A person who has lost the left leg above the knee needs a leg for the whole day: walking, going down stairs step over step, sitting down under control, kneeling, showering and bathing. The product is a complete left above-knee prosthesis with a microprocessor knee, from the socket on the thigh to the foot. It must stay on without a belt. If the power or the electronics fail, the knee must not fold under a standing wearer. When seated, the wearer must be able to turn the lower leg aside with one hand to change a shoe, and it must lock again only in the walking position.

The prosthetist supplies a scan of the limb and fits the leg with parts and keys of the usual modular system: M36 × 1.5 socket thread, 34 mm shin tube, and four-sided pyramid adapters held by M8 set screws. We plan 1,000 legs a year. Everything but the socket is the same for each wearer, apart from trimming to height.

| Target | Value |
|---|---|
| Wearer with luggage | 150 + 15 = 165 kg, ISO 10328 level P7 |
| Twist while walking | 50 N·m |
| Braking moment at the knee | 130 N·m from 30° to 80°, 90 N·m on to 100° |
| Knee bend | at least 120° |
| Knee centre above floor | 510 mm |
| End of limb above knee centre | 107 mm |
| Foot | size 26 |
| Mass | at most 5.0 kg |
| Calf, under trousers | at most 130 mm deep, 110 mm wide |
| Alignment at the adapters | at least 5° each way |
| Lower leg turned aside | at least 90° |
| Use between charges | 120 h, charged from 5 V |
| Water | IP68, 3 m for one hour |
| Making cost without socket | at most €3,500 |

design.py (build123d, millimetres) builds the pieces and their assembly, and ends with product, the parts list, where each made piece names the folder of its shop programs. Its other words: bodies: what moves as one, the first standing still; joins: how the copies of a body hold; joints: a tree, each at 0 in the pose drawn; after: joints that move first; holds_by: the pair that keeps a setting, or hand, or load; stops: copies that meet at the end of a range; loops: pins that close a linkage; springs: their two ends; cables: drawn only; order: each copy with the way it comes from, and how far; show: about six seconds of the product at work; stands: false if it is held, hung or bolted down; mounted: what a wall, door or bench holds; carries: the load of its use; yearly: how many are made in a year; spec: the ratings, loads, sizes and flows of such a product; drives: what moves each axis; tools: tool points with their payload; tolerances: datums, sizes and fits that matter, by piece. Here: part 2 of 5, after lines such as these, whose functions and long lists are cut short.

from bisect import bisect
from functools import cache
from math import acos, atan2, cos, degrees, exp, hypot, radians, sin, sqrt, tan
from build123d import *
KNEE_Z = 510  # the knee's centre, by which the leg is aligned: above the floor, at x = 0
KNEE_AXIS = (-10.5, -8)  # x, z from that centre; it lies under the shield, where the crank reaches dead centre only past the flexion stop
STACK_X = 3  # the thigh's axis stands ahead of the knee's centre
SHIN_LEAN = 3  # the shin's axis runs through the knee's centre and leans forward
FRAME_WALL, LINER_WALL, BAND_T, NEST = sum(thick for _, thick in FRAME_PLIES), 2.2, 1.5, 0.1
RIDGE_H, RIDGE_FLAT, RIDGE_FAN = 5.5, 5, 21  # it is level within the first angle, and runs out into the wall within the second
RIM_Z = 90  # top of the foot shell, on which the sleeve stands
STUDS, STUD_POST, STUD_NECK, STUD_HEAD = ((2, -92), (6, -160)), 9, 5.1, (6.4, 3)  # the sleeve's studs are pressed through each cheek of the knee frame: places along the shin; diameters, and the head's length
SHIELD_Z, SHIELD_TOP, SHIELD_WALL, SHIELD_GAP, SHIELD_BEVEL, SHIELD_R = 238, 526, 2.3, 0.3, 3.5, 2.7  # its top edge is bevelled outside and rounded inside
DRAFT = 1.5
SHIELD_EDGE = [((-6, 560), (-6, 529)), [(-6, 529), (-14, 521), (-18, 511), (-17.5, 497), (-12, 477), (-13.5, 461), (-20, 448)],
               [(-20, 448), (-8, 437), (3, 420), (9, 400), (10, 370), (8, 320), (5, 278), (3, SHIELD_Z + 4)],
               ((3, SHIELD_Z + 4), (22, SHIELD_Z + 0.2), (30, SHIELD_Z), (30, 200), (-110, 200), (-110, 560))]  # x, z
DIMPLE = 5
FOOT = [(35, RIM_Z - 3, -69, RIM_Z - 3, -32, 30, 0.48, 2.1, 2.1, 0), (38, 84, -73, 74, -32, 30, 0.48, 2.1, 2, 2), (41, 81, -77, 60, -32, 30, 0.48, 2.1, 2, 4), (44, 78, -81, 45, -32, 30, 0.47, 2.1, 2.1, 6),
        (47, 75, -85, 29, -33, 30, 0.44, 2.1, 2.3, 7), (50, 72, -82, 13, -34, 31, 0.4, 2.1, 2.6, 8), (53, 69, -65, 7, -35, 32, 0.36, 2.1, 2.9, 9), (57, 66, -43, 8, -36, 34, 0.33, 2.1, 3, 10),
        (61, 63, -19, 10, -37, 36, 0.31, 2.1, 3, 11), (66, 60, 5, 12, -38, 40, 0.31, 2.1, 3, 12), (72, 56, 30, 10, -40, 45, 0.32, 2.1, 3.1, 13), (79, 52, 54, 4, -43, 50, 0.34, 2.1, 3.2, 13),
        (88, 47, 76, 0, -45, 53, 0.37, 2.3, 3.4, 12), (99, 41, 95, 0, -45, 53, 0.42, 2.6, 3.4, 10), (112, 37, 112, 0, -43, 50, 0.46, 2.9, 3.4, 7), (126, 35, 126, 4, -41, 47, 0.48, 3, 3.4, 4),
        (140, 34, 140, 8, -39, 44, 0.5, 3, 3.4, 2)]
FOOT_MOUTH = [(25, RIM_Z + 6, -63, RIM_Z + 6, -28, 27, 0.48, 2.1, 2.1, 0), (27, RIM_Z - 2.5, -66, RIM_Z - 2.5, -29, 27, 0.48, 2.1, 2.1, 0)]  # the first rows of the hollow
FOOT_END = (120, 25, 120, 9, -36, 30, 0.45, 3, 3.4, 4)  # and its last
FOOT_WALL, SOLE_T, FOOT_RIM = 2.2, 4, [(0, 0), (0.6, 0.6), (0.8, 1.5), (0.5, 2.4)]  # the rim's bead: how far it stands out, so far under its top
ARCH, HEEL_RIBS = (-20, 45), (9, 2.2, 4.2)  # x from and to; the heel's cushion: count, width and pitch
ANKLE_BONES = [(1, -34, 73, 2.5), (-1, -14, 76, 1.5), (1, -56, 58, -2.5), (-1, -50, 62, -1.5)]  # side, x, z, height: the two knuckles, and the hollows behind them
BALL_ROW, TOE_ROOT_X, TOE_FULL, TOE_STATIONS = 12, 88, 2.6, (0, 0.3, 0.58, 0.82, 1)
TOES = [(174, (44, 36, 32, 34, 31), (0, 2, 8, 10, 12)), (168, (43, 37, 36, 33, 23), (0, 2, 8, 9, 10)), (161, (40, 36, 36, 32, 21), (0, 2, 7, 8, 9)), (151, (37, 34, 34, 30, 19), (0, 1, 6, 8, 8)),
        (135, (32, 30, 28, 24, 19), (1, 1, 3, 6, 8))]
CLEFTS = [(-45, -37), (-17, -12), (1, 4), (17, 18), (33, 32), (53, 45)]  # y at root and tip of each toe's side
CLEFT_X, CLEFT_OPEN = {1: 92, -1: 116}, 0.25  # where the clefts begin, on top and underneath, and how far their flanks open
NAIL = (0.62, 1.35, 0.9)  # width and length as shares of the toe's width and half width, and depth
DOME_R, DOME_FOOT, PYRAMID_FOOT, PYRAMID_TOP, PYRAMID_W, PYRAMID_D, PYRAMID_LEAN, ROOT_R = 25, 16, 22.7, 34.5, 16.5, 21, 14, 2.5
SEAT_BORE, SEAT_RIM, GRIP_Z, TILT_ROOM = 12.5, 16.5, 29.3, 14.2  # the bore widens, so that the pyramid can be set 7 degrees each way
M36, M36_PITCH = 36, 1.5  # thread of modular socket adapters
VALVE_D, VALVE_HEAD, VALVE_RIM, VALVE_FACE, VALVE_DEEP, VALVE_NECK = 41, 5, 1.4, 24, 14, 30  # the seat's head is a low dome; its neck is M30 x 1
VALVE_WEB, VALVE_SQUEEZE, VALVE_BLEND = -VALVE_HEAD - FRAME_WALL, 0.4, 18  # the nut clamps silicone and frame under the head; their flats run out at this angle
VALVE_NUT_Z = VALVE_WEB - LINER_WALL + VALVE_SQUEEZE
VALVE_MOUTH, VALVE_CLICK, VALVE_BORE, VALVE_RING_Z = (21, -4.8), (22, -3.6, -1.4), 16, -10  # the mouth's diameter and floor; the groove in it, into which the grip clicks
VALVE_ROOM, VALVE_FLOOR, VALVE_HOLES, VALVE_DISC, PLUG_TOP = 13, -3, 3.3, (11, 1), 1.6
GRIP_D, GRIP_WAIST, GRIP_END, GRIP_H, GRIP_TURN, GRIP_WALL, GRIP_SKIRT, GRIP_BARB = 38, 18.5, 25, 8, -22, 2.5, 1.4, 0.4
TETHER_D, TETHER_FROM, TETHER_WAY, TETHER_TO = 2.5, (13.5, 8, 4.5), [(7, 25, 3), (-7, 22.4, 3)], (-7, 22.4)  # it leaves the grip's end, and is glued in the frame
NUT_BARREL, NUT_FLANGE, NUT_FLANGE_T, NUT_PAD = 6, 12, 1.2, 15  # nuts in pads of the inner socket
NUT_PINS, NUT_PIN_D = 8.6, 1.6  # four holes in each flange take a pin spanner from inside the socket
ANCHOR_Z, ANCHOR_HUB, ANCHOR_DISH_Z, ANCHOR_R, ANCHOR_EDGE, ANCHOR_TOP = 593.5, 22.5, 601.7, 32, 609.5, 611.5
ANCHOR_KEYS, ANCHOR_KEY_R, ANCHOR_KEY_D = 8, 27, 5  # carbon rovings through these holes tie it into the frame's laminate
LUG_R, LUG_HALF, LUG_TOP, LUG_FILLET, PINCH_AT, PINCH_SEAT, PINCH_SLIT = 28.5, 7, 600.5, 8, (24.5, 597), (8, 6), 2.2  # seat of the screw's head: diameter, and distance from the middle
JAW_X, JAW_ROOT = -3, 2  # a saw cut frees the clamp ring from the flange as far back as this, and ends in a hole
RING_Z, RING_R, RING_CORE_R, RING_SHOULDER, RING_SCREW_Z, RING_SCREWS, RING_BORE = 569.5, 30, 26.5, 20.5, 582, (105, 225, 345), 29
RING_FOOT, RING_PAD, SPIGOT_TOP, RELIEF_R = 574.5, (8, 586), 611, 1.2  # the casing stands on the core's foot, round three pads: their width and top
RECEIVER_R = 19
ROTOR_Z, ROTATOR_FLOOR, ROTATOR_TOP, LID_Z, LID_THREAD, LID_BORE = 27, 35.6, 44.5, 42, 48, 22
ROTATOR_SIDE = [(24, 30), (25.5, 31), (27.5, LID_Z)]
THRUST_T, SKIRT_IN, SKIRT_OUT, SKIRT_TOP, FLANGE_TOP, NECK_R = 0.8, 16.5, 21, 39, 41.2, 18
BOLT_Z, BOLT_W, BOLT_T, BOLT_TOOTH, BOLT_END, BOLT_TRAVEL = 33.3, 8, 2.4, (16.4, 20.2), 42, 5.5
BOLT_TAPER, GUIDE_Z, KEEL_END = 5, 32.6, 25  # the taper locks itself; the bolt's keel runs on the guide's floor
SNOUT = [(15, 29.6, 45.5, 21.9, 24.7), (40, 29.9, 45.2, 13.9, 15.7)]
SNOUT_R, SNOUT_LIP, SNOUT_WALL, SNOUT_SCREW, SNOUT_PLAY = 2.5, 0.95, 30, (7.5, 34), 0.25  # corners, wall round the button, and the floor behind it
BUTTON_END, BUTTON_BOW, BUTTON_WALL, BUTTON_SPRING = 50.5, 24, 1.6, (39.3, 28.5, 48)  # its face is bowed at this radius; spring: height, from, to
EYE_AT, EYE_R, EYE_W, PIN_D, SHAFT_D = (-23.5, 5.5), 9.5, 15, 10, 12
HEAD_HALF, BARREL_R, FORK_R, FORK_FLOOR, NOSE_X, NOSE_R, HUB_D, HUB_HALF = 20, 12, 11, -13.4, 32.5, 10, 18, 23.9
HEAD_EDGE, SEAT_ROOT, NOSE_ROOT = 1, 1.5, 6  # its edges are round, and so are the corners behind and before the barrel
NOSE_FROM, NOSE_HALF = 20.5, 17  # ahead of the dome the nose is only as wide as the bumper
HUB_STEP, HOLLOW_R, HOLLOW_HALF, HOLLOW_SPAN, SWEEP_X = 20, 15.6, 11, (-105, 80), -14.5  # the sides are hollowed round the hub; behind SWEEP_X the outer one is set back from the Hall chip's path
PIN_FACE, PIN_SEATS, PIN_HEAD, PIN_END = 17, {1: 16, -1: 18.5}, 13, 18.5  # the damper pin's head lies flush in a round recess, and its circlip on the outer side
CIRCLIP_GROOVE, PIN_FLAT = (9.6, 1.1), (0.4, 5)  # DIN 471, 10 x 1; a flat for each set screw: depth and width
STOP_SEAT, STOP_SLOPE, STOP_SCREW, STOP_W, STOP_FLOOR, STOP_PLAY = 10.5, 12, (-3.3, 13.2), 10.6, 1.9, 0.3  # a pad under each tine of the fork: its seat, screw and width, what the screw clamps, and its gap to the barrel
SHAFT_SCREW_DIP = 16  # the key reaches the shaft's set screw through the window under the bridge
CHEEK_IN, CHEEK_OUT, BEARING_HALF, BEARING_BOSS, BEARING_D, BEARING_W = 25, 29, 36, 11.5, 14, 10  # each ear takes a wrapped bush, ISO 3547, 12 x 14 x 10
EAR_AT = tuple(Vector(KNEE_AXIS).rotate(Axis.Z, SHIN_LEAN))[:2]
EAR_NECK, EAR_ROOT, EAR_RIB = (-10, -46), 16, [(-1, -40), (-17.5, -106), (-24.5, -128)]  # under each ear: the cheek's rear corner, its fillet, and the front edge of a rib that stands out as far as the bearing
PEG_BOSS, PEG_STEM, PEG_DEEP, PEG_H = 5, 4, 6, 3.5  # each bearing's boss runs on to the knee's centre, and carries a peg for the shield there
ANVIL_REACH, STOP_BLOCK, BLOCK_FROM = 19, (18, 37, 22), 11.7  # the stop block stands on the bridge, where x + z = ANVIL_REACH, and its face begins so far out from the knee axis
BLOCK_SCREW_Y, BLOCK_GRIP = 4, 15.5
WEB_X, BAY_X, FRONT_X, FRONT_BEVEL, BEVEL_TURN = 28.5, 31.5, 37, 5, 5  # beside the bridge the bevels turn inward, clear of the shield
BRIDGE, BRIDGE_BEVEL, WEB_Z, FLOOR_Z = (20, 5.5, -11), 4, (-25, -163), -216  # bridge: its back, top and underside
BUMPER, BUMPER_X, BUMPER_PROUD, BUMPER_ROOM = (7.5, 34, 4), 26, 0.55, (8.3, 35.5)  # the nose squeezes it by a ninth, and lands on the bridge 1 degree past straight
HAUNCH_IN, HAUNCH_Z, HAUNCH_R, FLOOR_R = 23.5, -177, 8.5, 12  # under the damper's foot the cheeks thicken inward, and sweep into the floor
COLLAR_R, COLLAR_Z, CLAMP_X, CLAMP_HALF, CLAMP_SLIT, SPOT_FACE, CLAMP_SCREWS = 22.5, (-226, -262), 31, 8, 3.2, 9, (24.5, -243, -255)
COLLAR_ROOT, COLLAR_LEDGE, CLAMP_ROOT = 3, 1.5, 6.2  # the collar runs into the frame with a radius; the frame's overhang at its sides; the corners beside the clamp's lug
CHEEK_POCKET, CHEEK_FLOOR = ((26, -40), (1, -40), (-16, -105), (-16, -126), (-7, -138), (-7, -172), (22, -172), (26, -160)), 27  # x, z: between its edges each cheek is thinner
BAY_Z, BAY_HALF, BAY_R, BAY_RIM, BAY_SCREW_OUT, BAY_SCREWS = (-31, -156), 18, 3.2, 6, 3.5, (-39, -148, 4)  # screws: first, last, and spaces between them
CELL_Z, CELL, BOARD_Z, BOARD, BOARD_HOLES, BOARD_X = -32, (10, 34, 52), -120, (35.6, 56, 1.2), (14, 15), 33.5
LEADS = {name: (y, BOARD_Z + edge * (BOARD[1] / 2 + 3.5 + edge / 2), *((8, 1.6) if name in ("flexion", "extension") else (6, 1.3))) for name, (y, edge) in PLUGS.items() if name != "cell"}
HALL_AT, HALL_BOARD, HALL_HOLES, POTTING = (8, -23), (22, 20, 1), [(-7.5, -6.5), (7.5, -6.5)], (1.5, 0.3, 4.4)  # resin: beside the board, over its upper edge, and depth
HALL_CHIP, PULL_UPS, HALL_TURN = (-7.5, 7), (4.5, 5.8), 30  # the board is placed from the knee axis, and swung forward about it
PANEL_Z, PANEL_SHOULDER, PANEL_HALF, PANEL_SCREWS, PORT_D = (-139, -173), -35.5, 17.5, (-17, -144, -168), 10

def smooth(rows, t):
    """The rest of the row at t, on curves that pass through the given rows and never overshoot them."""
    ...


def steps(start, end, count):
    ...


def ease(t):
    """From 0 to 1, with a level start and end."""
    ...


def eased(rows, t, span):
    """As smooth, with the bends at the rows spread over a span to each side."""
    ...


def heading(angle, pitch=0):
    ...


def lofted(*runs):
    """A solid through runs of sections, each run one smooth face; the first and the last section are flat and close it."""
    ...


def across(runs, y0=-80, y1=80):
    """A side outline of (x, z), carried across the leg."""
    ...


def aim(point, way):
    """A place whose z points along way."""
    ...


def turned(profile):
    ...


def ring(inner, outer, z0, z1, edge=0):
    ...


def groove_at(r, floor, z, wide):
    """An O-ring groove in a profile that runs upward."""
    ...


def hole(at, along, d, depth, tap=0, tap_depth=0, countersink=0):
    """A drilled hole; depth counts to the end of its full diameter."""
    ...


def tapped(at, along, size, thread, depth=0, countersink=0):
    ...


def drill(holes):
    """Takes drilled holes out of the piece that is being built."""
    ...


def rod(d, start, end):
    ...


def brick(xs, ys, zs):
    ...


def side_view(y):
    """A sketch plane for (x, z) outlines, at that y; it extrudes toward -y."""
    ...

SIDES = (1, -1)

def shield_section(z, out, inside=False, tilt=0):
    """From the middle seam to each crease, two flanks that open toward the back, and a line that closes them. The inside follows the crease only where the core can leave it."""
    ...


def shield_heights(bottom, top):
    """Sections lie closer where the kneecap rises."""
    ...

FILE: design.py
@cache
def shield_room():
    """What the mould's slide forms: the hollow, the edges, and the opening for the knee head."""
    top = SHIELD_TOP - SHIELD_WALL - SHIELD_R
    wall = [shield_section(z, SHIELD_GAP, True, ease((z - 490) / (top - 490))) for z in shield_heights(SHIELD_Z - 8, top)]
    edge = [shield_section(top + SHIELD_R * sin(radians(a)), SHIELD_GAP - SHIELD_R * (1 - cos(radians(a))), True, 1) for a in (20, 40, 60, 80)]
    with BuildPart() as room:
        add(lofted(wall, [wall[-1], *edge]))
        add(across(SHIELD_EDGE))
        with BuildSketch(Plane.XY.offset(SHIELD_TOP - 8)):
            Polygon((-30, -25), (33, -22), (33, 22), (-30, 25), align=None)
            fillet(vertices().group_by(Axis.X)[-1], 6)
        extrude(amount=42)
    return room.part


@cache
def shield_body():
    """Its top falls a little to the front and to each side."""
    top, out = SHIELD_TOP - SHIELD_BEVEL, SHIELD_GAP + SHIELD_WALL
    wall = [shield_section(z, out, False, ease((z - 490) / (top - 490))) for z in shield_heights(SHIELD_Z - 4, top)]
    roof = Plane((0, 0, SHIELD_TOP + 0.4), x_dir=(0, 1, 0), z_dir=heading(0, -DRAFT))
    with BuildPart() as body:
        add(lofted(wall, [wall[-1], shield_section(SHIELD_TOP + 2, out - SHIELD_BEVEL - 1, False, 1)]))
        with BuildSketch(roof):
            Polygon((0, 0), *[(s * 50, z) for s, z in ((1, -50 * tan(radians(1))), (1, 10), (-1, 10), (-1, -50 * tan(radians(1))))], align=None)
        extrude(amount=70, both=True, mode=Mode.SUBTRACT)
        add(rod(DIMPLE, (0, -50, KNEE_Z), (0, 50, KNEE_Z)), mode=Mode.SUBTRACT)  # these holes mark the knee's centre and take the pegs
    return body.part


def make_shin_shield():
    with BuildPart() as shield:
        add(shield_body())
        add(shield_room(), mode=Mode.SUBTRACT)
    return shield.part


# ---------------------------------------------------------------- foot shell

TOE_STEPS = 10  # points across each toe


def oval(angle, n):
    """The point of a unit oval of that fullness."""
    c, s = cos(radians(angle)), sin(radians(angle))
    r = (abs(c) ** n + abs(s) ** n) ** (-1 / n)
    return r * c, r * s


def foot_point(row, angle):
    """Angles run from the inner side over the instep, or under the sole if they are negative."""
    top_x, top_z, low_x, low_z, y0, y1, widest, n_top, n_low, ridge = row
    low, top = Vector(low_x, (y0 + y1) / 2, low_z), Vector(top_x, (y0 + y1) / 2, top_z)
    centre, (c, s) = low + (top - low) * widest, oval(angle, n_top if angle > 0 else n_low)
    p = centre + ((top - centre) if s > 0 else (centre - low)) * s - Vector(0, c * (y1 - y0) / 2 + ridge * max(s, 0) ** 2 * (1 - c * c), 0)
    return p + Vector(0, sum(side * high * max(-side * c, 0) * exp(-(hypot(p.X - x, p.Z - z) / 15) ** 2) for side, x, z, high in ANKLE_BONES) * ease((FOOT[0][1] - p.Z) / 10), 0)


def foot_row(k):
    return eased([(i, *row) for i, row in enumerate(FOOT)], k, 0.8)


def toe_share(column):
    """The toe that a column of points runs along, and its place across that toe, from -1 to 1."""
    toe = min(column // TOE_STEPS, len(TOES) - 1)
    return toe, -cos(radians(180 * (column / TOE_STEPS - toe)))


def column_angle(column):
    """Round the foot's sections, so that each column meets its toe."""
    toe, share = toe_share(column)
    y = CLEFTS[toe][0] + (CLEFTS[toe + 1][0] - CLEFTS[toe][0]) * (1 + share) / 2
    c = 1 - 2 * (y - CLEFTS[0][0]) / (CLEFTS[-1][0] - CLEFTS[0][0])
    return degrees(atan2(sqrt(max(1 - c * c, 0)), c))


def toe_line(toe, along):
    """y of both sides, z of top and underside."""
    _, tops, unders = TOES[toe]
    return (*(root + (tip - root) * along for root, tip in CLEFTS[toe:toe + 2]), *eased(list(zip(TOE_STATIONS, tops, unders)), along, 0.08))

def toe_point(column, along, side):
    """On the top (1) or underside (-1), from the ball (0) to the tip (1); the clefts deepen toward the tips."""
    toe, share = toe_share(column)
    other = toe + (1 if share > 0 else -1)
    edge, crown = other not in range(len(TOES)), oval(degrees(atan2(sqrt(1 - share ** 2), share)), TOE_FULL)
    (y0, y1, top, under), (*_, next_top, next_under) = toe_line(toe, along), toe_line(toe if edge else other, along)
    tip = TOES[toe][0]
    cleft = tip - 0.45 * (y1 - y0) if edge else min(tip, TOES[other][0]) - 8
    x = TOE_ROOT_X + (tip + (cleft - tip) * (1 - sqrt(1 - crown[0] ** 2)) - TOE_ROOT_X) * along
    mid, next_mid = (top + under) / 2, (next_top + next_under) / 2
    web = 0 if edge else (top - under + next_top - next_under) / 4 * (1 - 0.75 * ease((x - CLEFT_X[side]) / 45))
    high = (web + ((top - under) / 2 - web) * crown[1]) * sqrt(1 - 0.88 * max(1 - (1 - along) * (tip - TOE_ROOT_X) / 7, 0) ** 2)
    lobe = Vector(x, (y0 + y1 + (crown[0] + (0 if edge else CLEFT_OPEN) * (2 * (column / TOE_STEPS - toe) - 1 - crown[0])) * (y1 - y0)) / 2, mid + (next_mid - mid) * (1 - crown[1]) / 2 + side * high)
    plain = foot_point(foot_row(BALL_ROW + min((x - TOE_ROOT_X) / 13, len(FOOT) - 1 - BALL_ROW)), side * column_angle(column))
    return plain + (lobe - plain) * ease((x - TOE_ROOT_X) / 38)


def foot_section(point, count):
    """Two curves that meet at the sides; point takes the column and the side."""
    top, under = ([point(column, side) for column in range(count + 1)] for side in (1, -1))
    up = [(top[k] - under[k]).normalized() * way for k, way in ((1, 1), (-2, -1))]
    return [Edge.make_spline(run, [up[0] * side * (run[1] - run[0]).length, up[1] * side * (run[-1] - run[-2]).length], parameters=list(range(count + 1)), scale=False) for run, side in ((top, 1), (under, -1))]


def plain_section(row):
    return Wire(foot_section(lambda column, side: foot_point(row, side * 10 * column), 18))


def nail(toe):
    """What cuts the nail's bed: an arched floor that falls toward the tip."""
    middle_column, (y0, y1, *_) = toe * TOE_STEPS + TOE_STEPS // 2, toe_line(toe, 1)
    wide, long = NAIL[0] * (y1 - y0), NAIL[1] * (y1 - y0) / 2
    root, end = (toe_point(middle_column, 1 - back / (TOES[toe][0] - TOE_ROOT_X), 1) for back in (long, 3))
    place = Plane(root, x_dir=end - root, z_dir=(end - root).cross(Vector(0, 1, 0))).offset(-NAIL[2])
    with BuildPart() as bed:
        with BuildSketch(place.offset(-3)):
            RectangleRounded(2 * long, wide, 0.45 * wide, align=(Align.MIN, Align.CENTER))
        extrude(amount=9)
        add(place * rod(2 * wide, (-1, 0, -wide), (3 * long, 0, -wide)), mode=Mode.SUBTRACT)
    return bed.part


@cache
def foot_body():
    count, (x1, _, x0, _, y0, y1, *rest) = len(TOES) * TOE_STEPS, FOOT[0]
    rows = [(x1 + out, RIM_Z - down, x0 - out, RIM_Z - down, y0 - out, y1 + out, *rest) for out, down in FOOT_RIM] + [foot_row(k) for k in steps(0, BALL_ROW, 2 * BALL_ROW)]
    sections = [foot_section(lambda column, side: foot_point(row, side * column_angle(column)), count) for row in rows]
    sections += [foot_section(lambda column, side: toe_point(column, along, side), count) for along in (0.11, 0.22, 0.33, 0.44, 0.55, 0.65, 0.74, 0.81, 0.87, 0.915, 0.95, 0.975, 0.99, 1)]
    faces = [face for run in (sections[:len(FOOT_RIM) + 1], sections[len(FOOT_RIM):]) for face in Shell.make_loft([Wire(section) for section in run]).faces()]
    with BuildPart() as foot:
        add(Solid(Shell([Face(Wire(sections[0])), *faces, Face.make_surface_from_curves(*sections[-1])])).fix())
        add([nail(toe) for toe in range(len(TOES))], mode=Mode.SUBTRACT)
    return foot.part


def foot_hollow():
    """The wall is thicker under heel and ball, and where the clefts begin."""
    def inside(k, angle):
        p, ahead, behind = (foot_point(foot_row(k + step), angle) for step in (0, 0.2, -0.2))
        way = (behind - ahead).cross(foot_point(foot_row(k), (angle + 182) % 360 - 180) - foot_point(foot_row(k), (angle + 178) % 360 - 180)).normalized()
        return p + way * (FOOT_WALL + ease(k - 12) * ease(-way.Z) + (SOLE_T - FOOT_WALL) * ease((way.Z - 0.6) / 0.4) * ease(max(ARCH[0] - p.X, p.X - ARCH[1]) / 15))

    sections = [Wire(foot_section(lambda column, side: inside(k, side * 10 * column), 18)) for k in steps(1, 13, 24)]
    return lofted([plain_section(row) for row in FOOT_MOUTH], [plain_section(FOOT_MOUTH[-1]), sections[0]], sections, [sections[-1], plain_section(FOOT_END)])


# ---------------------------------------------------------------- suction valve and nuts

VALVE_SEAT = [(VALVE_BORE / 2, -VALVE_DEEP), (VALVE_NECK / 2, -VALVE_DEEP, 0.6), (VALVE_NECK / 2, -VALVE_HEAD), (VALVE_D / 2, -VALVE_HEAD), (VALVE_D / 2, VALVE_RIM - VALVE_HEAD), (VALVE_FACE / 2, 0, 0, -20),
              (VALVE_MOUTH[0] / 2, 0, 0.5), *groove_at(VALVE_MOUTH[0] / 2, VALVE_CLICK[0] / 2, sum(VALVE_CLICK[1:]) / 2, VALVE_CLICK[1] - VALVE_CLICK[2]),
              (VALVE_MOUTH[0] / 2, VALVE_MOUTH[1]), (VALVE_BORE / 2 + 0.6, VALVE_MOUTH[1]), (VALVE_BORE / 2, VALVE_MOUTH[1] - 1.6)]
VALVE_NUT = [(VALVE_NECK / 2, -VALVE_DEEP), (VALVE_D / 2 - 0.5, -VALVE_DEEP, 0.5), (VALVE_D / 2 - 0.5, VALVE_NUT_Z, 0.4), (VALVE_NECK / 2, VALVE_NUT_Z)]
VALVE_NUT_HOLES = [hole((s * (VALVE_NECK + VALVE_D - 1) / 4, 0, -VALVE_DEEP), (0, 0, 1), 2, 1.5) for s in SIDES]  # for a pin spanner
VALVE_PLUG = [(0, -VALVE_DEEP), (VALVE_BORE / 2 - 0.05, -VALVE_DEEP, 0.4), *groove_at(VALVE_BORE / 2 - 0.05, VALVE_BORE / 2 - 1.2, VALVE_RING_Z, 2), (VALVE_BORE / 2 - 0.05, PLUG_TOP, 0.3),
              (VALVE_ROOM / 2, PLUG_TOP), (VALVE_ROOM / 2, VALVE_FLOOR), (0, VALVE_FLOOR)]
VALVE_PLUG_HOLES = [hole(heading(a) * VALVE_HOLES + Vector(0, 0, VALVE_FLOOR), (0, 0, -1), 2.5, VALVE_DEEP + VALVE_FLOOR + 1) for a in (45, 135, 225, 315)]
NUT_L = RIDGE_H + LINER_WALL - 0.3
# The barrel passes the inner socket and bears on the frame, so that the screw can't crush the silicone
STRUT_NUT = [(2, -NUT_FLANGE_T), (NUT_FLANGE / 2, -NUT_FLANGE_T, NUT_FLANGE_T - 0.5), (NUT_FLANGE / 2, 0), (NUT_BARREL / 2, 0), (NUT_BARREL / 2, NUT_L, 0.3), (2, NUT_L)]
STRUT_NUT_HOLES = [hole(heading(a) * NUT_PINS / 2 - Vector(0, 0, NUT_FLANGE_T), (0, 0, 1), NUT_PIN_D, NUT_FLANGE_T + 0.3) for a in (0, 90, 180, 270)]


def make_strut_nut():
    with BuildPart() as nut:
        add(turned(STRUT_NUT))
        drill(STRUT_NUT_HOLES)
    return nut.part


def make_valve_seat():
    """Put in from outside, where its head is all that shows."""
    return turned(VALVE_SEAT)


def make_valve_nut():
    with BuildPart() as nut:
        add(turned(VALVE_NUT))
        drill(VALVE_NUT_HOLES)
    return nut.part


def make_valve_plug():
    """Pulled out by its grip, it lets air in when the leg comes off."""
    with BuildPart() as plug:
        add(turned(VALVE_PLUG))
        drill(VALVE_PLUG_HOLES)
    return plug.part


def make_valve_disc():
    """Lifts at its rim to let air out."""
    return turned(ring(0, VALVE_DISC[0], 0, VALVE_DISC[1]))


def grip_plan():
    """A disc with a hollow for a finger on each side."""
    x = sqrt(GRIP_D ** 2 - GRIP_END ** 2) / 2
    r = (x ** 2 + ((GRIP_END - GRIP_WAIST) / 2) ** 2) / (GRIP_END - GRIP_WAIST)
    with BuildSketch() as plan:
        Circle(GRIP_D / 2)
        with Locations(*[(0, s * (GRIP_WAIST / 2 + r)) for s in SIDES]):
            Circle(r, mode=Mode.SUBTRACT)
        fillet([v for v in vertices() if abs(v.X) > 1 and abs(v.Y) > 1], 2.5)
    return plan.sketch


GRIP_HOLE = hole((TETHER_FROM[0], GRIP_END / 2 + 1, TETHER_FROM[2]), (0, -1, 0), TETHER_D + 0.1, GRIP_END / 2 + 1 - TETHER_FROM[1])


def grip_blank():
    """Squeezes the disc by its middle; the bead on its skirt clicks into the seat."""
    r, (_, low, high) = VALVE_MOUTH[0] / 2 - 0.1, VALVE_CLICK
    skirt = [(0, 0), (r - GRIP_SKIRT, 0), (r - GRIP_SKIRT + 0.1, VALVE_MOUTH[1] + 0.4), (r - 0.2, VALVE_MOUTH[1] + 0.4), (r - 0.1, low), (r + 0.1 + GRIP_BARB, high - 0.7), (r + 0.1 + GRIP_BARB, high - 0.35), (r, high + 0.1),
             (r, 0), (r - 0.2, 1.2), (0, 1.2)]
    room = [(0, VALVE_FLOOR + 0.8 * VALVE_DISC[1]), (1.6, VALVE_FLOOR + 0.8 * VALVE_DISC[1]), (1.9, GRIP_H - GRIP_WALL), (VALVE_ROOM / 2 - 0.2, GRIP_H - GRIP_WALL), (VALVE_ROOM / 2, PLUG_TOP),
            (VALVE_BORE / 2, PLUG_TOP), (VALVE_BORE / 2, -6), (0, -6)]
    with BuildPart() as grip:
        extrude(grip_plan(), amount=GRIP_H, taper=5)
        fillet(grip.faces().sort_by(Axis.Z)[-1].edges(), 1)
        add(turned(skirt))
        add(turned([(0, room[0][1]), (VALVE_ROOM / 2, room[0][1]), (VALVE_ROOM / 2, 1), (0, 1)]))
        add(turned(room), mode=Mode.SUBTRACT)
        with BuildSketch():  # its ends are hollow underneath
            with Locations(*[(s * (GRIP_D / 2 - GRIP_WALL - 2.4), -1) for s in SIDES]):
                SlotOverall(12, 4, rotation=90)
        extrude(amount=GRIP_H - GRIP_WALL, taper=2, mode=Mode.SUBTRACT)
        with BuildSketch(Plane.XY.offset(GRIP_H - GRIP_WALL)):  # vents
            with Locations((4.1, 0)), GridLocations(0, 2.3, 1, 3):
                SlotOverall(3.4, 1.1)
        extrude(amount=GRIP_WALL, mode=Mode.SUBTRACT)
    return grip.part


def make_valve_grip():
    with BuildPart() as grip:
        add(grip_blank())
        drill([GRIP_HOLE])
    return grip.part


def make_valve_tether():
    """Keeps the plug from getting lost."""
    turn = Rot(0, 0, GRIP_TURN)
    start, leave = ((turn * Pos(TETHER_FROM[0], y, TETHER_FROM[2])).position for y in (TETHER_FROM[1], GRIP_END / 2))
    with BuildPart() as cord:
        with BuildLine():
            Line(start, leave)
            Bezier(leave, leave + (leave - start) * 1.6, *TETHER_WAY, (*TETHER_TO, -4))
            Line((*TETHER_TO, -4), (*TETHER_TO, VALVE_WEB + 1))
        with BuildSketch(Plane(start, z_dir=leave - start)):
            Circle(TETHER_D / 2)
        sweep()
    return cord.part


# ---------------------------------------------------------------- pyramid joints, anchor and ring unit

def on_dome(r):
    return sqrt(DOME_R ** 2 - r ** 2)


DOME_FLAT = on_dome(PYRAMID_FOOT)
PYRAMID_ROOT = PYRAMID_W - 2 * (PYRAMID_TOP - PYRAMID_FOOT) * tan(radians(PYRAMID_LEAN))
SEAT = [(TILT_ROOM, 32), (SEAT_BORE, 28), (SEAT_BORE, on_dome(SEAT_BORE)), (SEAT_RIM, on_dome(SEAT_RIM), 0, DOME_R)]  # a receiver's bore, and its seat on the dome


def pyramid():
    """A round peg with four undercut faces, which run out in a radius: the neck is 12 mm square."""
    with BuildPart() as peg:
        add(rod(2 * DOME_FLAT, (0, 0, PYRAMID_FOOT), (0, 0, PYRAMID_TOP)))
        for plane in (Plane.XZ, Plane.YZ):
            with BuildSketch(plane):
                Polygon((PYRAMID_ROOT / 2, PYRAMID_FOOT), (PYRAMID_D, PYRAMID_FOOT), (PYRAMID_D, PYRAMID_TOP), (PYRAMID_W / 2, PYRAMID_TOP), align=None)
                fillet(vertices().sort_by(Axis.X)[0], ROOT_R)
                mirror(about=Plane.YZ)
            extrude(amount=PYRAMID_D, both=True, mode=Mode.SUBTRACT)
    return peg.part


def dome():
    return turned([(0, DOME_FOOT), (on_dome(DOME_FOOT), DOME_FOOT), (DOME_FLAT, PYRAMID_FOOT, 0, -DOME_R), (0, PYRAMID_FOOT)])


def grip_points(back):
    """For each set screw of a receiver: the point that lies so far back from the pyramid's face, and the way out."""
    face = PYRAMID_ROOT / 2 + (GRIP_Z - PYRAMID_FOOT) * tan(radians(PYRAMID_LEAN))
    return [(heading(a) * face + Vector(0, 0, GRIP_Z) + heading(a, -PYRAMID_LEAN) * back, heading(a, -PYRAMID_LEAN)) for a in (0, 90, 180, 270)]


def grip_holes(back, scallop=0):
    return [tapped(at, -way, 8, back - 2, back, scallop) for at, way in grip_points(back)]


ANCHOR = [(M36 / 2, ANCHOR_Z, 0.5), (ANCHOR_HUB, ANCHOR_Z), (ANCHOR_HUB, ANCHOR_DISH_Z), (ANCHOR_R, ANCHOR_EDGE), (ANCHOR_R, ANCHOR_TOP), (M36 / 2, ANCHOR_TOP)]
ANCHOR_KEY_HOLES = [hole(heading(a) * ANCHOR_KEY_R + Vector(0, 0, ANCHOR_TOP), (0, 0, -1), ANCHOR_KEY_D, ANCHOR_TOP - ANCHOR_DISH_Z - 1) for a in steps(22.5, 382.5, ANCHOR_KEYS)[1:]]
ANCHOR_HOLES = ([tapped((PINCH_AT[0], LUG_HALF, PINCH_AT[1]), (0, -1, 0), 4, LUG_HALF + 0.6, LUG_HALF + 1.8), hole((PINCH_AT[0], -PINCH_SEAT[1], PINCH_AT[1]), (0, 1, 0), 4.3, PINCH_SEAT[1] - 0.7)]
                + [hole((JAW_X, s * ANCHOR_HUB, ANCHOR_DISH_Z - JAW_ROOT / 2), (0, -s, 0), JAW_ROOT, 7) for s in SIDES])


def clamp_ring():
    with BuildSketch() as plan:
        Circle(ANCHOR_HUB)
        Rectangle(LUG_R, 2 * LUG_HALF, align=(Align.MIN, Align.CENTER))
        fillet([v for v in vertices() if 0 < v.X < ANCHOR_HUB and abs(v.Y) > 1], LUG_FILLET)
    return plan.sketch


def anchor_blank(bore):
    """Hub and dish, with the holes that key it in the frame."""
    with BuildPart() as blank:
        add(turned([(bore / 2, ANCHOR_Z), *ANCHOR[1:-1], (bore / 2, ANCHOR_TOP)]))
        add([rod(h["d"], h["at"], Vector(h["at"]) - Vector(0, 0, h["depth"])) for h in ANCHOR_KEY_HOLES], mode=Mode.SUBTRACT)
    return blank.part


def make_anchor():
    """Its dish is bedded in the frame's floor. Under the dish two free jaws wrap the M36 x 1.5 thread and lock it; their pinch screw is of stainless class 100, tightened to 4 N m."""
    with BuildPart() as anchor:
        add(anchor_blank(M36))
        extrude(Pos(0, 0, ANCHOR_Z) * clamp_ring(), amount=LUG_TOP - ANCHOR_Z)
        add(turned([(0, ANCHOR_Z), (M36 / 2 + 0.5, ANCHOR_Z), (M36 / 2, ANCHOR_Z + 0.5), (M36 / 2, ANCHOR_TOP), (0, ANCHOR_TOP)]), mode=Mode.SUBTRACT)
        add(brick((JAW_X, ANCHOR_R), (-ANCHOR_R, ANCHOR_R), (LUG_TOP, ANCHOR_DISH_Z)), mode=Mode.SUBTRACT)
        add(brick((0, ANCHOR_R), (-PINCH_SLIT / 2, PINCH_SLIT / 2), (ANCHOR_Z, LUG_TOP)), mode=Mode.SUBTRACT)
        add(rod(PINCH_SEAT[0], (PINCH_AT[0], -ANCHOR_R, PINCH_AT[1]), (PINCH_AT[0], -PINCH_SEAT[1], PINCH_AT[1])), mode=Mode.SUBTRACT)
        drill(ANCHOR_HOLES)
    return anchor.part


SPIGOT_Z = ANCHOR_Z + 2 * RELIEF_R
RELIEF = [(M36 / 2, ANCHOR_Z), (M36 / 2 - RELIEF_R, ANCHOR_Z + RELIEF_R, 0, RELIEF_R), (M36 / 2, SPIGOT_Z, 0, RELIEF_R)]  # half round: all bending passes here once the thread is backed off
RING_CORE = [(M36 / 2, RING_Z, 0.5), (20, RING_Z), (RING_R - 0.5, RING_FOOT - 1), (RING_R - 0.5, RING_FOOT), (RING_CORE_R, RING_FOOT), (RING_CORE_R, RING_PAD[1]), (RING_SHOULDER, RING_PAD[1]),
             (RING_SHOULDER, ANCHOR_Z), *RELIEF, (M36 / 2, SPIGOT_TOP, 1), (RING_BORE / 2, SPIGOT_TOP, 0.5), (RING_BORE / 2, 590), (17.25, 585.5), (17.25, 582.5), (M36 / 2, 582.5)]
RING_CASING = [(RING_CORE_R + 0.05, RING_FOOT, 0.4), (RING_R, RING_FOOT, 0.5), (RING_R, 589), (25.4, 591.5), (RING_SHOULDER + 0.1, 591.5), (RING_SHOULDER + 0.1, 589.7), (24.1, 589.7),
               (RING_CORE_R + 0.05, 587.7)]
RING_CORE_HOLES = [tapped(heading(a) * RING_CORE_R + Vector(0, 0, RING_SCREW_Z), -heading(a), 4, 5.5, 6.6) for a in RING_SCREWS]
RING_CASING_HOLES = [hole(heading(a) * RING_R + Vector(0, 0, RING_SCREW_Z), -heading(a), 4.3, 5, countersink=9.2) for a in RING_SCREWS]
RECEIVER_TOP = RING_Z - KNEE_Z - ROTOR_Z
RECEIVER = [*SEAT, (RECEIVER_R, 20.5), (RECEIVER_R, RECEIVER_TOP), (16.9, RECEIVER_TOP), (16.9, 35), (M36 / 2, 35), (M36 / 2, 44, 1), (TILT_ROOM, 44, 0.5)]


def ring_pads():
    with BuildSketch() as plan:
        Circle(RING_SHOULDER)
        for a in RING_SCREWS:
            Rectangle(RING_R, RING_PAD[0], rotation=a, align=(Align.MIN, Align.CENTER))
        fillet([v for v in vertices() if abs(hypot(v.X, v.Y) - RING_SHOULDER) < 0.01 and abs(v.Y) > 0.01], 4.2)
    return plan.sketch


def make_ring_core():
    """Its thread is long enough to be backed off a whole turn, to point the knee forward."""
    with BuildPart() as core:
        add(turned(RING_CORE))
        with BuildSketch(Plane.XY.offset(RING_FOOT)):  # the band is cut away between the pads
            Circle(RING_R - 1)
            add(ring_pads(), mode=Mode.SUBTRACT)
        extrude(amount=RING_PAD[1] - RING_FOOT, mode=Mode.SUBTRACT)
        drill(RING_CORE_HOLES)
    return core.part


def make_ring_casing():
    with BuildPart() as casing:
        add(turned(RING_CASING))
        drill(RING_CASING_HOLES)
    return casing.part


def make_pyramid_receiver():
    with BuildPart() as receiver:
        add(turned(RECEIVER))
        drill(grip_holes(13.5))
    return receiver.part


# ---------------------------------------------------------------- rotator

SKIRT_Z, LID_SKIRT, RACE_R = ROTATOR_FLOOR + THRUST_T, LID_THREAD / 2 - 0.7, SKIRT_OUT + 0.2
ROTATOR_HOUSING = [*SEAT, (17.5, on_dome(SEAT_RIM)), *ROTATOR_SIDE, (ROTATOR_SIDE[-1][0], ROTATOR_TOP, 0.8), (LID_THREAD / 2, ROTATOR_TOP), (LID_THREAD / 2, 37.8), (LID_THREAD / 2 - 0.5, 37.8),
                   (LID_THREAD / 2 - 0.5, ROTATOR_FLOOR + 0.3), (RACE_R + 0.6, ROTATOR_FLOOR + 0.3), (RACE_R, ROTATOR_FLOOR), (TILT_ROOM, ROTATOR_FLOOR)]
ROTOR = [(0, SKIRT_TOP), (SKIRT_IN, SKIRT_TOP), (SKIRT_IN, SKIRT_Z), (SKIRT_OUT, SKIRT_Z, 0.3), (SKIRT_OUT, FLANGE_TOP), (NECK_R, FLANGE_TOP), (NECK_R, ROTOR_Z + on_dome(NECK_R)),
         (DOME_FLAT, ROTOR_Z + PYRAMID_FOOT, 0, -DOME_R), (0, ROTOR_Z + PYRAMID_FOOT)]
ROTATOR_BUSH = [(SKIRT_OUT + 0.04, SKIRT_Z), (LID_BORE - 0.03, SKIRT_Z), (LID_BORE - 0.03, LID_Z, 0.5), (NECK_R + 0.15, LID_Z), (NECK_R + 0.15, FLANGE_TOP + 0.04), (SKIRT_OUT + 0.04, FLANGE_TOP + 0.04)]
ROTATOR_LID = [(LID_BORE, SKIRT_Z - 0.3), (LID_SKIRT, SKIRT_Z - 0.3, 0.3), (LID_SKIRT, 38), (LID_THREAD / 2, 38), (LID_THREAD / 2, ROTATOR_TOP), (20.5, ROTATOR_TOP), (NECK_R + 0.3, 43.2),
               (NECK_R + 0.3, LID_Z), (LID_BORE - 0.8, LID_Z), (LID_BORE, LID_Z - 0.8, 0, 0.8)]
ROTATOR_HOLES = grip_holes(17.8, 15) + [tapped((s * SNOUT_SCREW[0], -25.5, SNOUT_SCREW[1]), (0, 1, 0), 2, 4.3, 5) for s in SIDES]
ROTATOR_LID_HOLES = [hole((s * 20, 0, ROTATOR_TOP), (0, 0, -1), 1.5, 1.2) for s in SIDES]  # for a pin spanner, clear of the lip's root
BOLT_WINDOW = (SKIRT_OUT, GUIDE_Z - 1.1, BOLT_Z + BOLT_T + 1.3, 1.1)  # through the wall: inner end, floor, roof and corner radius


def bolt_plan(inner, outer, play=0):
    """Corners of the bolt, or of its notch and guide: wider toward the middle, so that the spring wedges it in both."""
    half = BOLT_W / 2 - 0.1 + play
    side = [(half + (SKIRT_OUT - inner) * tan(radians(BOLT_TAPER)), -inner), (half, -SKIRT_OUT), (half, -outer)]
    return side + [(-x, y) for x, y in side[::-1]]


def bolt_seat(z0, z1):
    with BuildPart() as seat:
        with BuildSketch(Plane.XY.offset(z0)):
            Polygon(*bolt_plan(10, SKIRT_OUT + 0.5, 0.005)[::-1], align=None)
        extrude(amount=z1 - z0)
    return seat.part


def make_rotator_housing():
    inner, floor, roof, corner = BOLT_WINDOW
    with BuildPart() as housing:
        add(turned(ROTATOR_HOUSING))
        add(bolt_seat(GUIDE_Z, ROTATOR_FLOOR + 1), mode=Mode.SUBTRACT)  # guides the bolt
        with BuildSketch(side_view(-inner)):
            with Locations((0, (floor + roof) / 2)):
                RectangleRounded(BOLT_W, roof - floor, corner)
        extrude(amount=10, mode=Mode.SUBTRACT)
        drill(ROTATOR_HOLES)
    return housing.part


def make_rotator_plate():
    """Carries the thigh's pyramid; its skirt has one notch for the bolt."""
    with BuildPart() as plate:
        add(turned(ROTOR))
        add(Pos(0, 0, ROTOR_Z) * pyramid())
        add(bolt_seat(SKIRT_Z, SKIRT_TOP), mode=Mode.SUBTRACT)
    return plate.part


def make_rotator_bush():
    return turned(ROTATOR_BUSH)


def make_thrust_ring():
    with BuildPart() as thrust:
        with BuildSketch():
            Circle(RACE_R - 0.2)
            Circle(SKIRT_IN - 0.3, mode=Mode.SUBTRACT)
            Rectangle(BOLT_W + 1.6, 25, align=(Align.CENTER, Align.MAX), mode=Mode.SUBTRACT)
        extrude(amount=THRUST_T)
    return thrust.part


def make_rotator_lid():
    """A ring nut of hardened steel, M48 x 1: it takes the bending moment, and sets the plate's end play."""
    with BuildPart() as lid:
        add(turned(ROTATOR_LID))
        drill(ROTATOR_LID_HOLES)
    return lid.part


def make_lock_bolt():
    """Pushed in, its tooth leaves the notch and stands inside the skirt; its bevel clears a tilted pyramid."""
    (inner, outer), keel, high = BOLT_TOOTH, GUIDE_Z - BOLT_Z, SKIRT_TOP - BOLT_Z - 0.3
    with BuildPart() as bolt:
        with BuildSketch(Plane.YZ):
            Polygon((-BOLT_END, 0), (-KEEL_END, 0), (-KEEL_END, keel), (keel - inner - 1.5, keel), (-inner, 1.5), (-inner, high), (-outer, high), (-outer, BOLT_T), (-BOLT_END, BOLT_T), align=None)
        extrude(amount=BOLT_W, both=True)
        with BuildSketch():
            Polygon(*bolt_plan(inner, BOLT_END)[::-1], align=None)
        extrude(amount=2 * high, both=True, mode=Mode.INTERSECT)
    return bolt.part


def snout_section(reach, inset=0, row=None):
    """A trapezium with round corners, across the snout."""
    z0, z1, low, high = row or smooth(SNOUT, reach)
    with BuildSketch(side_view(-reach)) as section:
        Polygon((inset - low, z0 + inset), (low - inset, z0 + inset), (high - inset, z1 - inset), (inset - high, z1 - inset), align=None)
        fillet(vertices(), SNOUT_R - inset)
    return section.sketch


def bolt_way(play, reach, deep):
    """A drafted slot round the bolt, which narrows from that reach on."""
    with BuildPart() as slot:
        with BuildSketch(side_view(-reach)):
            with Locations((0, BOLT_Z + BOLT_T / 2)):
                Rectangle(BOLT_W + 2 * play, BOLT_T + 2 * play)
        extrude(amount=deep, taper=0.6)
    return slot.part


def snout_pocket():
    """The button's guide, with the ways for bolt, spring and screws."""
    mouth, *row = SNOUT[1]
    with BuildPart() as pocket:
        loft([snout_section(SNOUT_WALL, SNOUT_LIP + 0.1, row), snout_section(mouth, SNOUT_LIP, row)])
        add([bolt_way(0.4, SNOUT_WALL, -7), rod(4.8, (0, -BUTTON_SPRING[1], BUTTON_SPRING[0]), (0, -SNOUT_WALL, BUTTON_SPRING[0]))])
        for s in SIDES:
            add([rod(d, (s * SNOUT_SCREW[0], y, SNOUT_SCREW[1]), (s * SNOUT_SCREW[0], -SNOUT_WALL, SNOUT_SCREW[1])) for d, y in ((2.4, -22), (4.3, 2.2 - SNOUT_WALL))])
    return pocket.part


def snout_seat():
    """Where it lies on the housing; beside the screws it is hollow."""
    with BuildPart() as seat:
        loft([snout_section(reach, BUTTON_WALL) for reach in (SNOUT[0][0], SNOUT_WALL - BUTTON_WALL)])
        with BuildSketch(Plane.XY.offset(25)):
            Polygon((-11, -SNOUT_WALL), (11, -SNOUT_WALL), (10.5, 0), (-10.5, 0), align=None)
        extrude(amount=25, mode=Mode.SUBTRACT)
        add(turned([(0, 28), (ROTATOR_SIDE[0][0] - 0.9, 28), *ROTATOR_SIDE, (ROTATOR_SIDE[-1][0], 47), (0, 47)]))
    return seat.part


def make_button_snout():
    with BuildPart() as snout:
        loft([snout_section(row[0]) for row in SNOUT])
        add([snout_seat(), snout_pocket()], mode=Mode.SUBTRACT)
    return snout.part


def make_release_button():
    back, (z0, z1, low, high) = SNOUT_WALL + BOLT_TRAVEL, SNOUT[1][1:]
    rim = SNOUT_LIP + SNOUT_PLAY + BUTTON_WALL
    with BuildPart() as button:
        loft([snout_section(reach, SNOUT_LIP + 0.1 + SNOUT_PLAY + draft, SNOUT[1][1:]) for reach, draft in ((back, 0), (BUTTON_END + 1, 0.3))])
        add(rod(2 * BUTTON_BOW, (0, BUTTON_BOW - BUTTON_END, 25), (0, BUTTON_BOW - BUTTON_END, 50)), mode=Mode.INTERSECT)
        fillet(button.faces().sort_by(Axis.Y)[0].edges(), 1)
        with BuildSketch(side_view(-back)):  # hollow beside the bolt
            for s in SIDES:
                Polygon(*[(s * x, z) for x, z in ((5.8, z0 + rim), (low - rim, z0 + rim), (high - rim - 0.2, z1 - rim), (5.8, z1 - rim))][::s], align=None)
            fillet(vertices(), 1)
        extrude(amount=BUTTON_END - back - 5.2, taper=1, mode=Mode.SUBTRACT)
        add([bolt_way(0.2, back, BUTTON_SPRING[2] - back), aim((0, -back, BUTTON_SPRING[0]), (0, -1, 0)) * turned([(0, 0), (2.5, 0), (2.3, BUTTON_SPRING[2] - back), (0, BUTTON_SPRING[2] - back)])], mode=Mode.SUBTRACT)
    return button.part


BUTTON_COIL = (4, 0.45, 15, 26, BUTTON_SPRING[2] - BUTTON_SPRING[1])  # outside, wire, active coils, free and fitted length

def coil(outer, wire, coils, free, fitted):
    return turned(ring(outer - 2 * wire, outer, 0, fitted))


def make_button_spring():
    return coil(*BUTTON_COIL)


# ---------------------------------------------------------------- knee head

STOP_PLANE = Plane((EYE_AT[0], 0, EYE_AT[1]), x_dir=(cos(radians(STOP_SLOPE)), 0, -sin(radians(STOP_SLOPE))), z_dir=heading(180, STOP_SLOPE - 90)).offset(STOP_SEAT)
STOP_SCREWS = [STOP_PLANE.from_local_coords((STOP_SCREW[0], s * STOP_SCREW[1])) for s in SIDES]
FORK_Y = 12.4
HUB_AT, SHAFT_SCREW_WAY = Vector(KNEE_AXIS[0], 0, KNEE_AXIS[1]), heading(0, -SHAFT_SCREW_DIP)
HEAD_HOLES = ([tapped(p, -STOP_PLANE.z_dir, 3, 3.9, 4.7) for p in STOP_SCREWS] + [tapped(HUB_AT + SHAFT_SCREW_WAY * BARREL_R, -SHAFT_SCREW_WAY, 5, 8.3, 9.6)]
              + [tapped((EYE_AT[0] - FORK_R, s * FORK_Y, EYE_AT[1]), (1, 0, 0), 4, 8, 9.1) for s in SIDES])


def seat_z(x):
    """Height of the stop's seat on the head."""
    return STOP_PLANE.origin.Z - (x - STOP_PLANE.origin.X) * tan(radians(STOP_SLOPE))


def head_outline():
    back, front = EYE_AT[0] - FORK_R, HUB_AT.X + BARREL_R
    under = [(x, (BRIDGE[1] + BUMPER_PROUD - x * sin(radians(SHIN_LEAN))) / cos(radians(SHIN_LEAN))) for x in (front, NOSE_X)]  # the nose lies on the bumper
    with BuildSketch() as side:
        Polygon((back, seat_z(back)), (HUB_AT.X, seat_z(HUB_AT.X)), (front, HUB_AT.Z), *under, (NOSE_X, DOME_FOOT), (back, DOME_FOOT), align=None)
        fillet(vertices().group_by(Axis.Y)[-1].sort_by(Axis.X)[0], FORK_R)
        fillet(vertices().group_by(Axis.Y)[-1].sort_by(Axis.X)[-1], NOSE_R)
        fillet(vertices().sort_by_distance(under[0])[0], NOSE_ROOT)
        with Locations(KNEE_AXIS):
            Circle(BARREL_R)
        fillet(vertices().sort_by_distance((HUB_AT.X - BARREL_R, HUB_AT.Z))[0], SEAT_ROOT)
    return side.sketch


def head_hollow():
    with BuildSketch() as hollow:
        SlotArc(CenterArc(KNEE_AXIS, (HUB_STEP / 2 + HOLLOW_R) / 2, HOLLOW_SPAN[0], HOLLOW_SPAN[1] - HOLLOW_SPAN[0], mode=Mode.PRIVATE), HOLLOW_R - HUB_STEP / 2 - 0.4)
    return hollow.sketch


def sensor_way():
    """Steel near the magnet would swallow the field that the angle board reads."""
    with BuildSketch() as room:
        with Locations((SWEEP_X, 0)):
            Rectangle(40, 50, align=(Align.MAX, Align.CENTER))
        with Locations(KNEE_AXIS):
            Circle(HOLLOW_R)
            Circle(HUB_STEP / 2, mode=Mode.SUBTRACT)
    return room.sketch


def head_casting(stock=0):
    """With so much stock on the hub, in the fork and on the seats of the damper's pin."""
    with BuildPart() as head:
        with BuildSketch(side_view(HEAD_HALF)):
            add(head_outline())
        extrude(amount=2 * HEAD_HALF)
        fillet([edge for face in head.faces().filter_by(Axis.Y) for edge in face.edges()], HEAD_EDGE)
        add(Pos(HUB_AT) * rod(HUB_D + 2 * stock, (0, -HUB_HALF - stock, 0), (0, HUB_HALF + stock, 0)))
        add([Pos(STACK_X, 0, 0) * part for part in (dome(), pyramid())])
        add(brick((FORK_FLOOR, -60), (stock - EYE_W / 2 - 0.2, EYE_W / 2 + 0.2 - stock), (-25, 25)), mode=Mode.SUBTRACT)  # the fork
        extrude(side_view(PIN_SEATS[1]) * sensor_way(), amount=HUB_HALF, dir=(0, 1, 0), mode=Mode.SUBTRACT)
        add(rod(PIN_FACE, (EYE_AT[0], -PIN_SEATS[-1], EYE_AT[1]), (EYE_AT[0], -HEAD_HALF, EYE_AT[1])), mode=Mode.SUBTRACT)
        for s, seat in PIN_SEATS.items():
            extrude(side_view(s * HOLLOW_HALF) * head_hollow(), amount=HUB_HALF, dir=(0, s, 0), mode=Mode.SUBTRACT)
            add(brick((NOSE_FROM, NOSE_X), (s * NOSE_HALF, s * HEAD_HALF), (0, DOME_FOOT)), mode=Mode.SUBTRACT)
            if stock:
                add(rod(PIN_FACE - 1, (EYE_AT[0], s * seat, EYE_AT[1]), (EYE_AT[0], s * (seat + stock), EYE_AT[1])))
    return head.part


def make_knee_head():
    with BuildPart() as head:
        add(head_casting())
        for s, seat in PIN_SEATS.items():
            drill([hole(HUB_AT + Vector(0, s * HUB_HALF, 0), (0, -s, 0), SHAFT_D, HUB_HALF + 1, countersink=SHAFT_D + 1),
                   hole((EYE_AT[0], s * seat, EYE_AT[1]), (0, -s, 0), PIN_D, seat - 4, countersink=PIN_D + 1)])
        drill(HEAD_HOLES)
    return head.part


def make_flexion_stop():
    """One of a pair, which the barrel keeps from turning. The thinnest of its set: it ends the bend at 135 degrees; thicker ones take off 7.5, 15 and 22.5."""
    back, drop = EYE_AT[0] - FORK_R, (ANVIL_REACH - sum(EAR_AT)) / sqrt(2) - STOP_BLOCK[2]
    screw, down = STOP_PLANE.from_local_coords((STOP_SCREW[0], 0)), STOP_PLANE.z_dir

    def face_z(x):
        return HUB_AT.Z - (drop + (x - HUB_AT.X) * sin(radians(SHIN_LEAN))) / cos(radians(SHIN_LEAN))

    with BuildPart() as stop:
        with BuildSketch(side_view(STOP_W / 2)):
            Polygon((back, seat_z(back)), (back, face_z(back)), (HUB_AT.X, face_z(HUB_AT.X)), (HUB_AT.X, seat_z(HUB_AT.X)), align=None)
            with Locations(KNEE_AXIS):
                Circle(BARREL_R + STOP_PLAY, mode=Mode.SUBTRACT)
            fillet(vertices().sort_by(Axis.Y)[-2], SEAT_ROOT)
        extrude(amount=STOP_W)
        add([rod(d, screw + down * start, screw + down * 10) for d, start in ((3.3, -1), (6, STOP_FLOOR))], mode=Mode.SUBTRACT)
    return stop.part


SHAFT_HALF, FLAT_DEEP, SHAFT_BORE, SHAFT_SOLID = CHEEK_IN + BEARING_W + 0.1, 0.6, 7, 14  # it is hollow from each end, to so far from its middle
WAIST_D, WAIST_HALF = 9, 7.5  # in the straight knee, the shank of the rod's eye lies in this waist
WAIST_R = (SHAFT_D - WAIST_D) / 2
SHAFT_R = (SHAFT_D - 0.02) / 2
MAIN_SHAFT = [(0, -SHAFT_HALF), (SHAFT_R, -SHAFT_HALF, 0.6), (SHAFT_R, -WAIST_HALF - WAIST_R), (WAIST_D / 2, -WAIST_HALF, 0, WAIST_R), (WAIST_D / 2, WAIST_HALF),
              (SHAFT_R, WAIST_HALF + WAIST_R, 0, WAIST_R), (SHAFT_R, SHAFT_HALF, 0.6), (0, SHAFT_HALF)]
PIN_R = PIN_D / 2 - 0.01
DAMPER_PIN = [(0, -HEAD_HALF), (PIN_HEAD / 2, -HEAD_HALF, 0.4), (PIN_HEAD / 2, -PIN_SEATS[-1]), (PIN_R, -PIN_SEATS[-1]),
              *groove_at(PIN_R, CIRCLIP_GROOVE[0] / 2, PIN_SEATS[1] + CIRCLIP_GROOVE[1] / 2, CIRCLIP_GROOVE[1]), (PIN_R, PIN_END, 0.5), (0, PIN_END)]
PIN_CENTRE = hole((0, 0, -HEAD_HALF), (0, 0, 1), 1.6, 1.5, countersink=3.2)  # in its head


def make_main_shaft():
    with BuildPart() as shaft:
        add(turned(MAIN_SHAFT))
        add(brick((-SHAFT_D, FLAT_DEEP - WAIST_D / 2), (-6, 6), (-4, 4)), mode=Mode.SUBTRACT)  # flat for its set screw
        drill([hole((0, 0, s * SHAFT_HALF), (0, 0, -s), SHAFT_BORE, SHAFT_HALF - SHAFT_SOLID) for s in SIDES])
    return shaft.part


def make_damper_pin():
    """Its head and a circlip hold it in the fork; the set screws keep it from turning."""
    with BuildPart() as pin:
        add(turned(DAMPER_PIN))
        add([brick((-PIN_D, PIN_FLAT[0] - PIN_D / 2), (-PIN_D, PIN_D), (s * FORK_Y - PIN_FLAT[1] / 2, s * FORK_Y + PIN_FLAT[1] / 2)) for s in SIDES], mode=Mode.SUBTRACT)
        drill([PIN_CENTRE])
    return pin.part


# ---------------------------------------------------------------- knee frame

def ear_outline():
    """Round a bearing, and on to the shield's peg."""
    ahead, spread = degrees(atan2(-EAR_AT[1], -EAR_AT[0])), degrees(acos((BEARING_BOSS - PEG_BOSS) / hypot(*EAR_AT)))
    below, above = heading(ahead - spread), heading(ahead + spread)
    with BuildSketch() as ear:
        Polygon(Vector(EAR_AT) + below * BEARING_BOSS, below * PEG_BOSS, above * PEG_BOSS, Vector(EAR_AT) + above * BEARING_BOSS, align=None)
        Circle(PEG_BOSS)
        with Locations(EAR_AT):
            Circle(BEARING_BOSS)
    return ear.sketch


def frame_outline():
    with BuildSketch() as side:
        Polygon((EAR_NECK[0], EAR_AT[1]), EAR_NECK, (-24, -104), (-24, -178), (-COLLAR_R, FLOOR_Z), (-COLLAR_R, COLLAR_Z[0]), (COLLAR_R, COLLAR_Z[0]), (COLLAR_R, FLOOR_Z - 4), (17, -208),
                (FRONT_X, WEB_Z[1]), (FRONT_X, BRIDGE[1] - BRIDGE_BEVEL), (FRONT_X - BRIDGE_BEVEL, BRIDGE[1]), (BRIDGE[0], BRIDGE[1]), (0, PEG_BOSS), align=None)
        add(ear_outline())
        fillet(vertices().sort_by_distance((EAR_NECK[0], EAR_AT[1] - BEARING_BOSS))[0], EAR_ROOT)
        fillet([vertices().sort_by_distance(corner)[0] for corner in (EAR_NECK, (-24, -104), (17, -208))], 9)
    return side.sketch


def ear_rib():
    """Leads the damper's pull from a bearing down the cheek's rear edge."""
    with BuildSketch() as rib:
        Polygon((EAR_RIB[-1][0], 0), *EAR_RIB[::-1], (PEG_BOSS, 0), align=None)
        add(frame_outline(), mode=Mode.INTERSECT)
        fillet(vertices().sort_by(Axis.Y)[0], 2)
    return rib.sketch


def cheek_pocket():
    with BuildSketch() as pocket:
        Polygon(*CHEEK_POCKET, align=None)
        fillet(vertices(), 6.5)
    return pocket.sketch


def channel_section(top):
    """Between the cheeks as (y, z), from the floor up to that height."""
    with BuildSketch() as section:
        with Locations((0, (FLOOR_Z + HAUNCH_Z) / 2)):
            Rectangle(2 * HAUNCH_IN, HAUNCH_Z - FLOOR_Z)
        fillet(vertices().group_by(Axis.Y)[0], FLOOR_R)
        with BuildSketch() as upper:
            with Locations((0, HAUNCH_Z - HAUNCH_R)):
                Rectangle(2 * CHEEK_IN, top - HAUNCH_Z + HAUNCH_R, align=(Align.CENTER, Align.MIN))
            fillet(upper.vertices().group_by(Axis.Y)[0], HAUNCH_R)
            fillet(upper.vertices().group_by(Axis.Y)[-1], 6.5)
    return section.sketch


def collar_outline():
    with BuildSketch() as plan:
        Circle(COLLAR_R)
        Rectangle(CLAMP_X, 2 * CLAMP_HALF, align=(Align.MIN, Align.CENTER))
        fillet([v for v in vertices() if 0 < v.X < COLLAR_R and abs(v.Y) > 1], CLAMP_ROOT)
    return plan.sketch


CLAMP_CORNER = (sqrt((COLLAR_R + CLAMP_ROOT) ** 2 - (CLAMP_HALF + CLAMP_ROOT) ** 2), CLAMP_HALF + CLAMP_ROOT)  # centre of the corner beside the lug


def collar_root():
    """The whole moment of each stride passes here from the cheeks to the collar. It runs out beside the lug."""
    z, half = COLLAR_Z[0], COLLAR_R + COLLAR_LEDGE
    with BuildPart() as root:
        add(turned([(0, z - COLLAR_ROOT), (COLLAR_R, z - COLLAR_ROOT), (COLLAR_R + COLLAR_ROOT, z, 0, COLLAR_ROOT), (0, z)]))
        add(brick((-COLLAR_R, COLLAR_R), (-half, half), COLLAR_Z), mode=Mode.INTERSECT)
        with Locations(*[(CLAMP_CORNER[0], s * CLAMP_CORNER[1], z) for s in SIDES]):
            Cylinder(CLAMP_ROOT, 4 * COLLAR_ROOT, mode=Mode.SUBTRACT)
    return root.part


BAY_SCREW_AT = [(s * (BAY_HALF + BAY_SCREW_OUT), z) for s in SIDES for z in steps(*BAY_SCREWS)] + [(0, z + s * BAY_SCREW_OUT) for z, s in zip(BAY_Z, SIDES)]
BOARD_SCREW_AT = [(s * BOARD_HOLES[0], BOARD_Z + t * BOARD_HOLES[1]) for s in SIDES for t in SIDES]
HALL_PLACE = Pos(EAR_AT[0], 0, EAR_AT[1]) * Rot(0, -HALL_TURN, 0) * Plane((HALL_AT[0], CHEEK_IN, HALL_AT[1]), x_dir=(1, 0, 0), z_dir=(0, -1, 0)).location
HALL_SCREW_AT = [(HALL_PLACE * Pos(u, v)).position for u, v in HALL_HOLES]
ANVIL_L, ANVIL_R = 14, 6
ANVIL = Plane((BRIDGE[0], 0, ANVIL_REACH - BRIDGE[0]), x_dir=(1, 0, -1), z_dir=(-1, 0, -1))
BLOCK_PLACE = ANVIL.location * Pos(ANVIL.to_local_coords(Vector(EAR_AT[0], 0, EAR_AT[1])).X + BLOCK_FROM + STOP_BLOCK[0] / 2, 0)
ANVIL_HOLES = [tapped((BLOCK_PLACE * Pos(0, s * BLOCK_SCREW_Y)).position, -ANVIL.z_dir, 3, 5.3, 6.1) for s in SIDES]
FRAME_FRONT_HOLES = ([tapped((FRONT_X, y, z), (-1, 0, 0), 2.5, 4.7, 5.4) for y, z in BAY_SCREW_AT] + [tapped((BOARD_X, y, z), (-1, 0, 0), 2, 3.4, 4) for y, z in BOARD_SCREW_AT]
                     + [hole((BAY_X, y, z), (-1, 0, 0), d, BAY_X - WEB_X + 1) for y, z, d, _ in LEADS.values()])
BUMPER_FLOOR = BRIDGE[1] + BUMPER_PROUD - BUMPER[2]
FRAME_SIDE_HOLES = {s: [tapped((PANEL_SCREWS[0], s * CHEEK_OUT, z), (0, -s, 0), 3, 5.2, 6) for z in PANEL_SCREWS[1:]]
                    + [hole((x, s * CHEEK_FLOOR, z), (0, -s, 0), STUD_NECK - 0.1, CHEEK_FLOOR - CHEEK_IN + 0.5) for x, z in STUDS] for s in SIDES}
FRAME_SIDE_HOLES[1] += ([tapped((p.X, CHEEK_OUT, p.Z), (0, -1, 0), 2, 5, 5.8) for p in HALL_SCREW_AT]
                        + [tapped((CLAMP_SCREWS[0], CLAMP_HALF, z), (0, -1, 0), 5, CLAMP_HALF + 0.2, CLAMP_HALF + 1.5) for z in CLAMP_SCREWS[1:]])
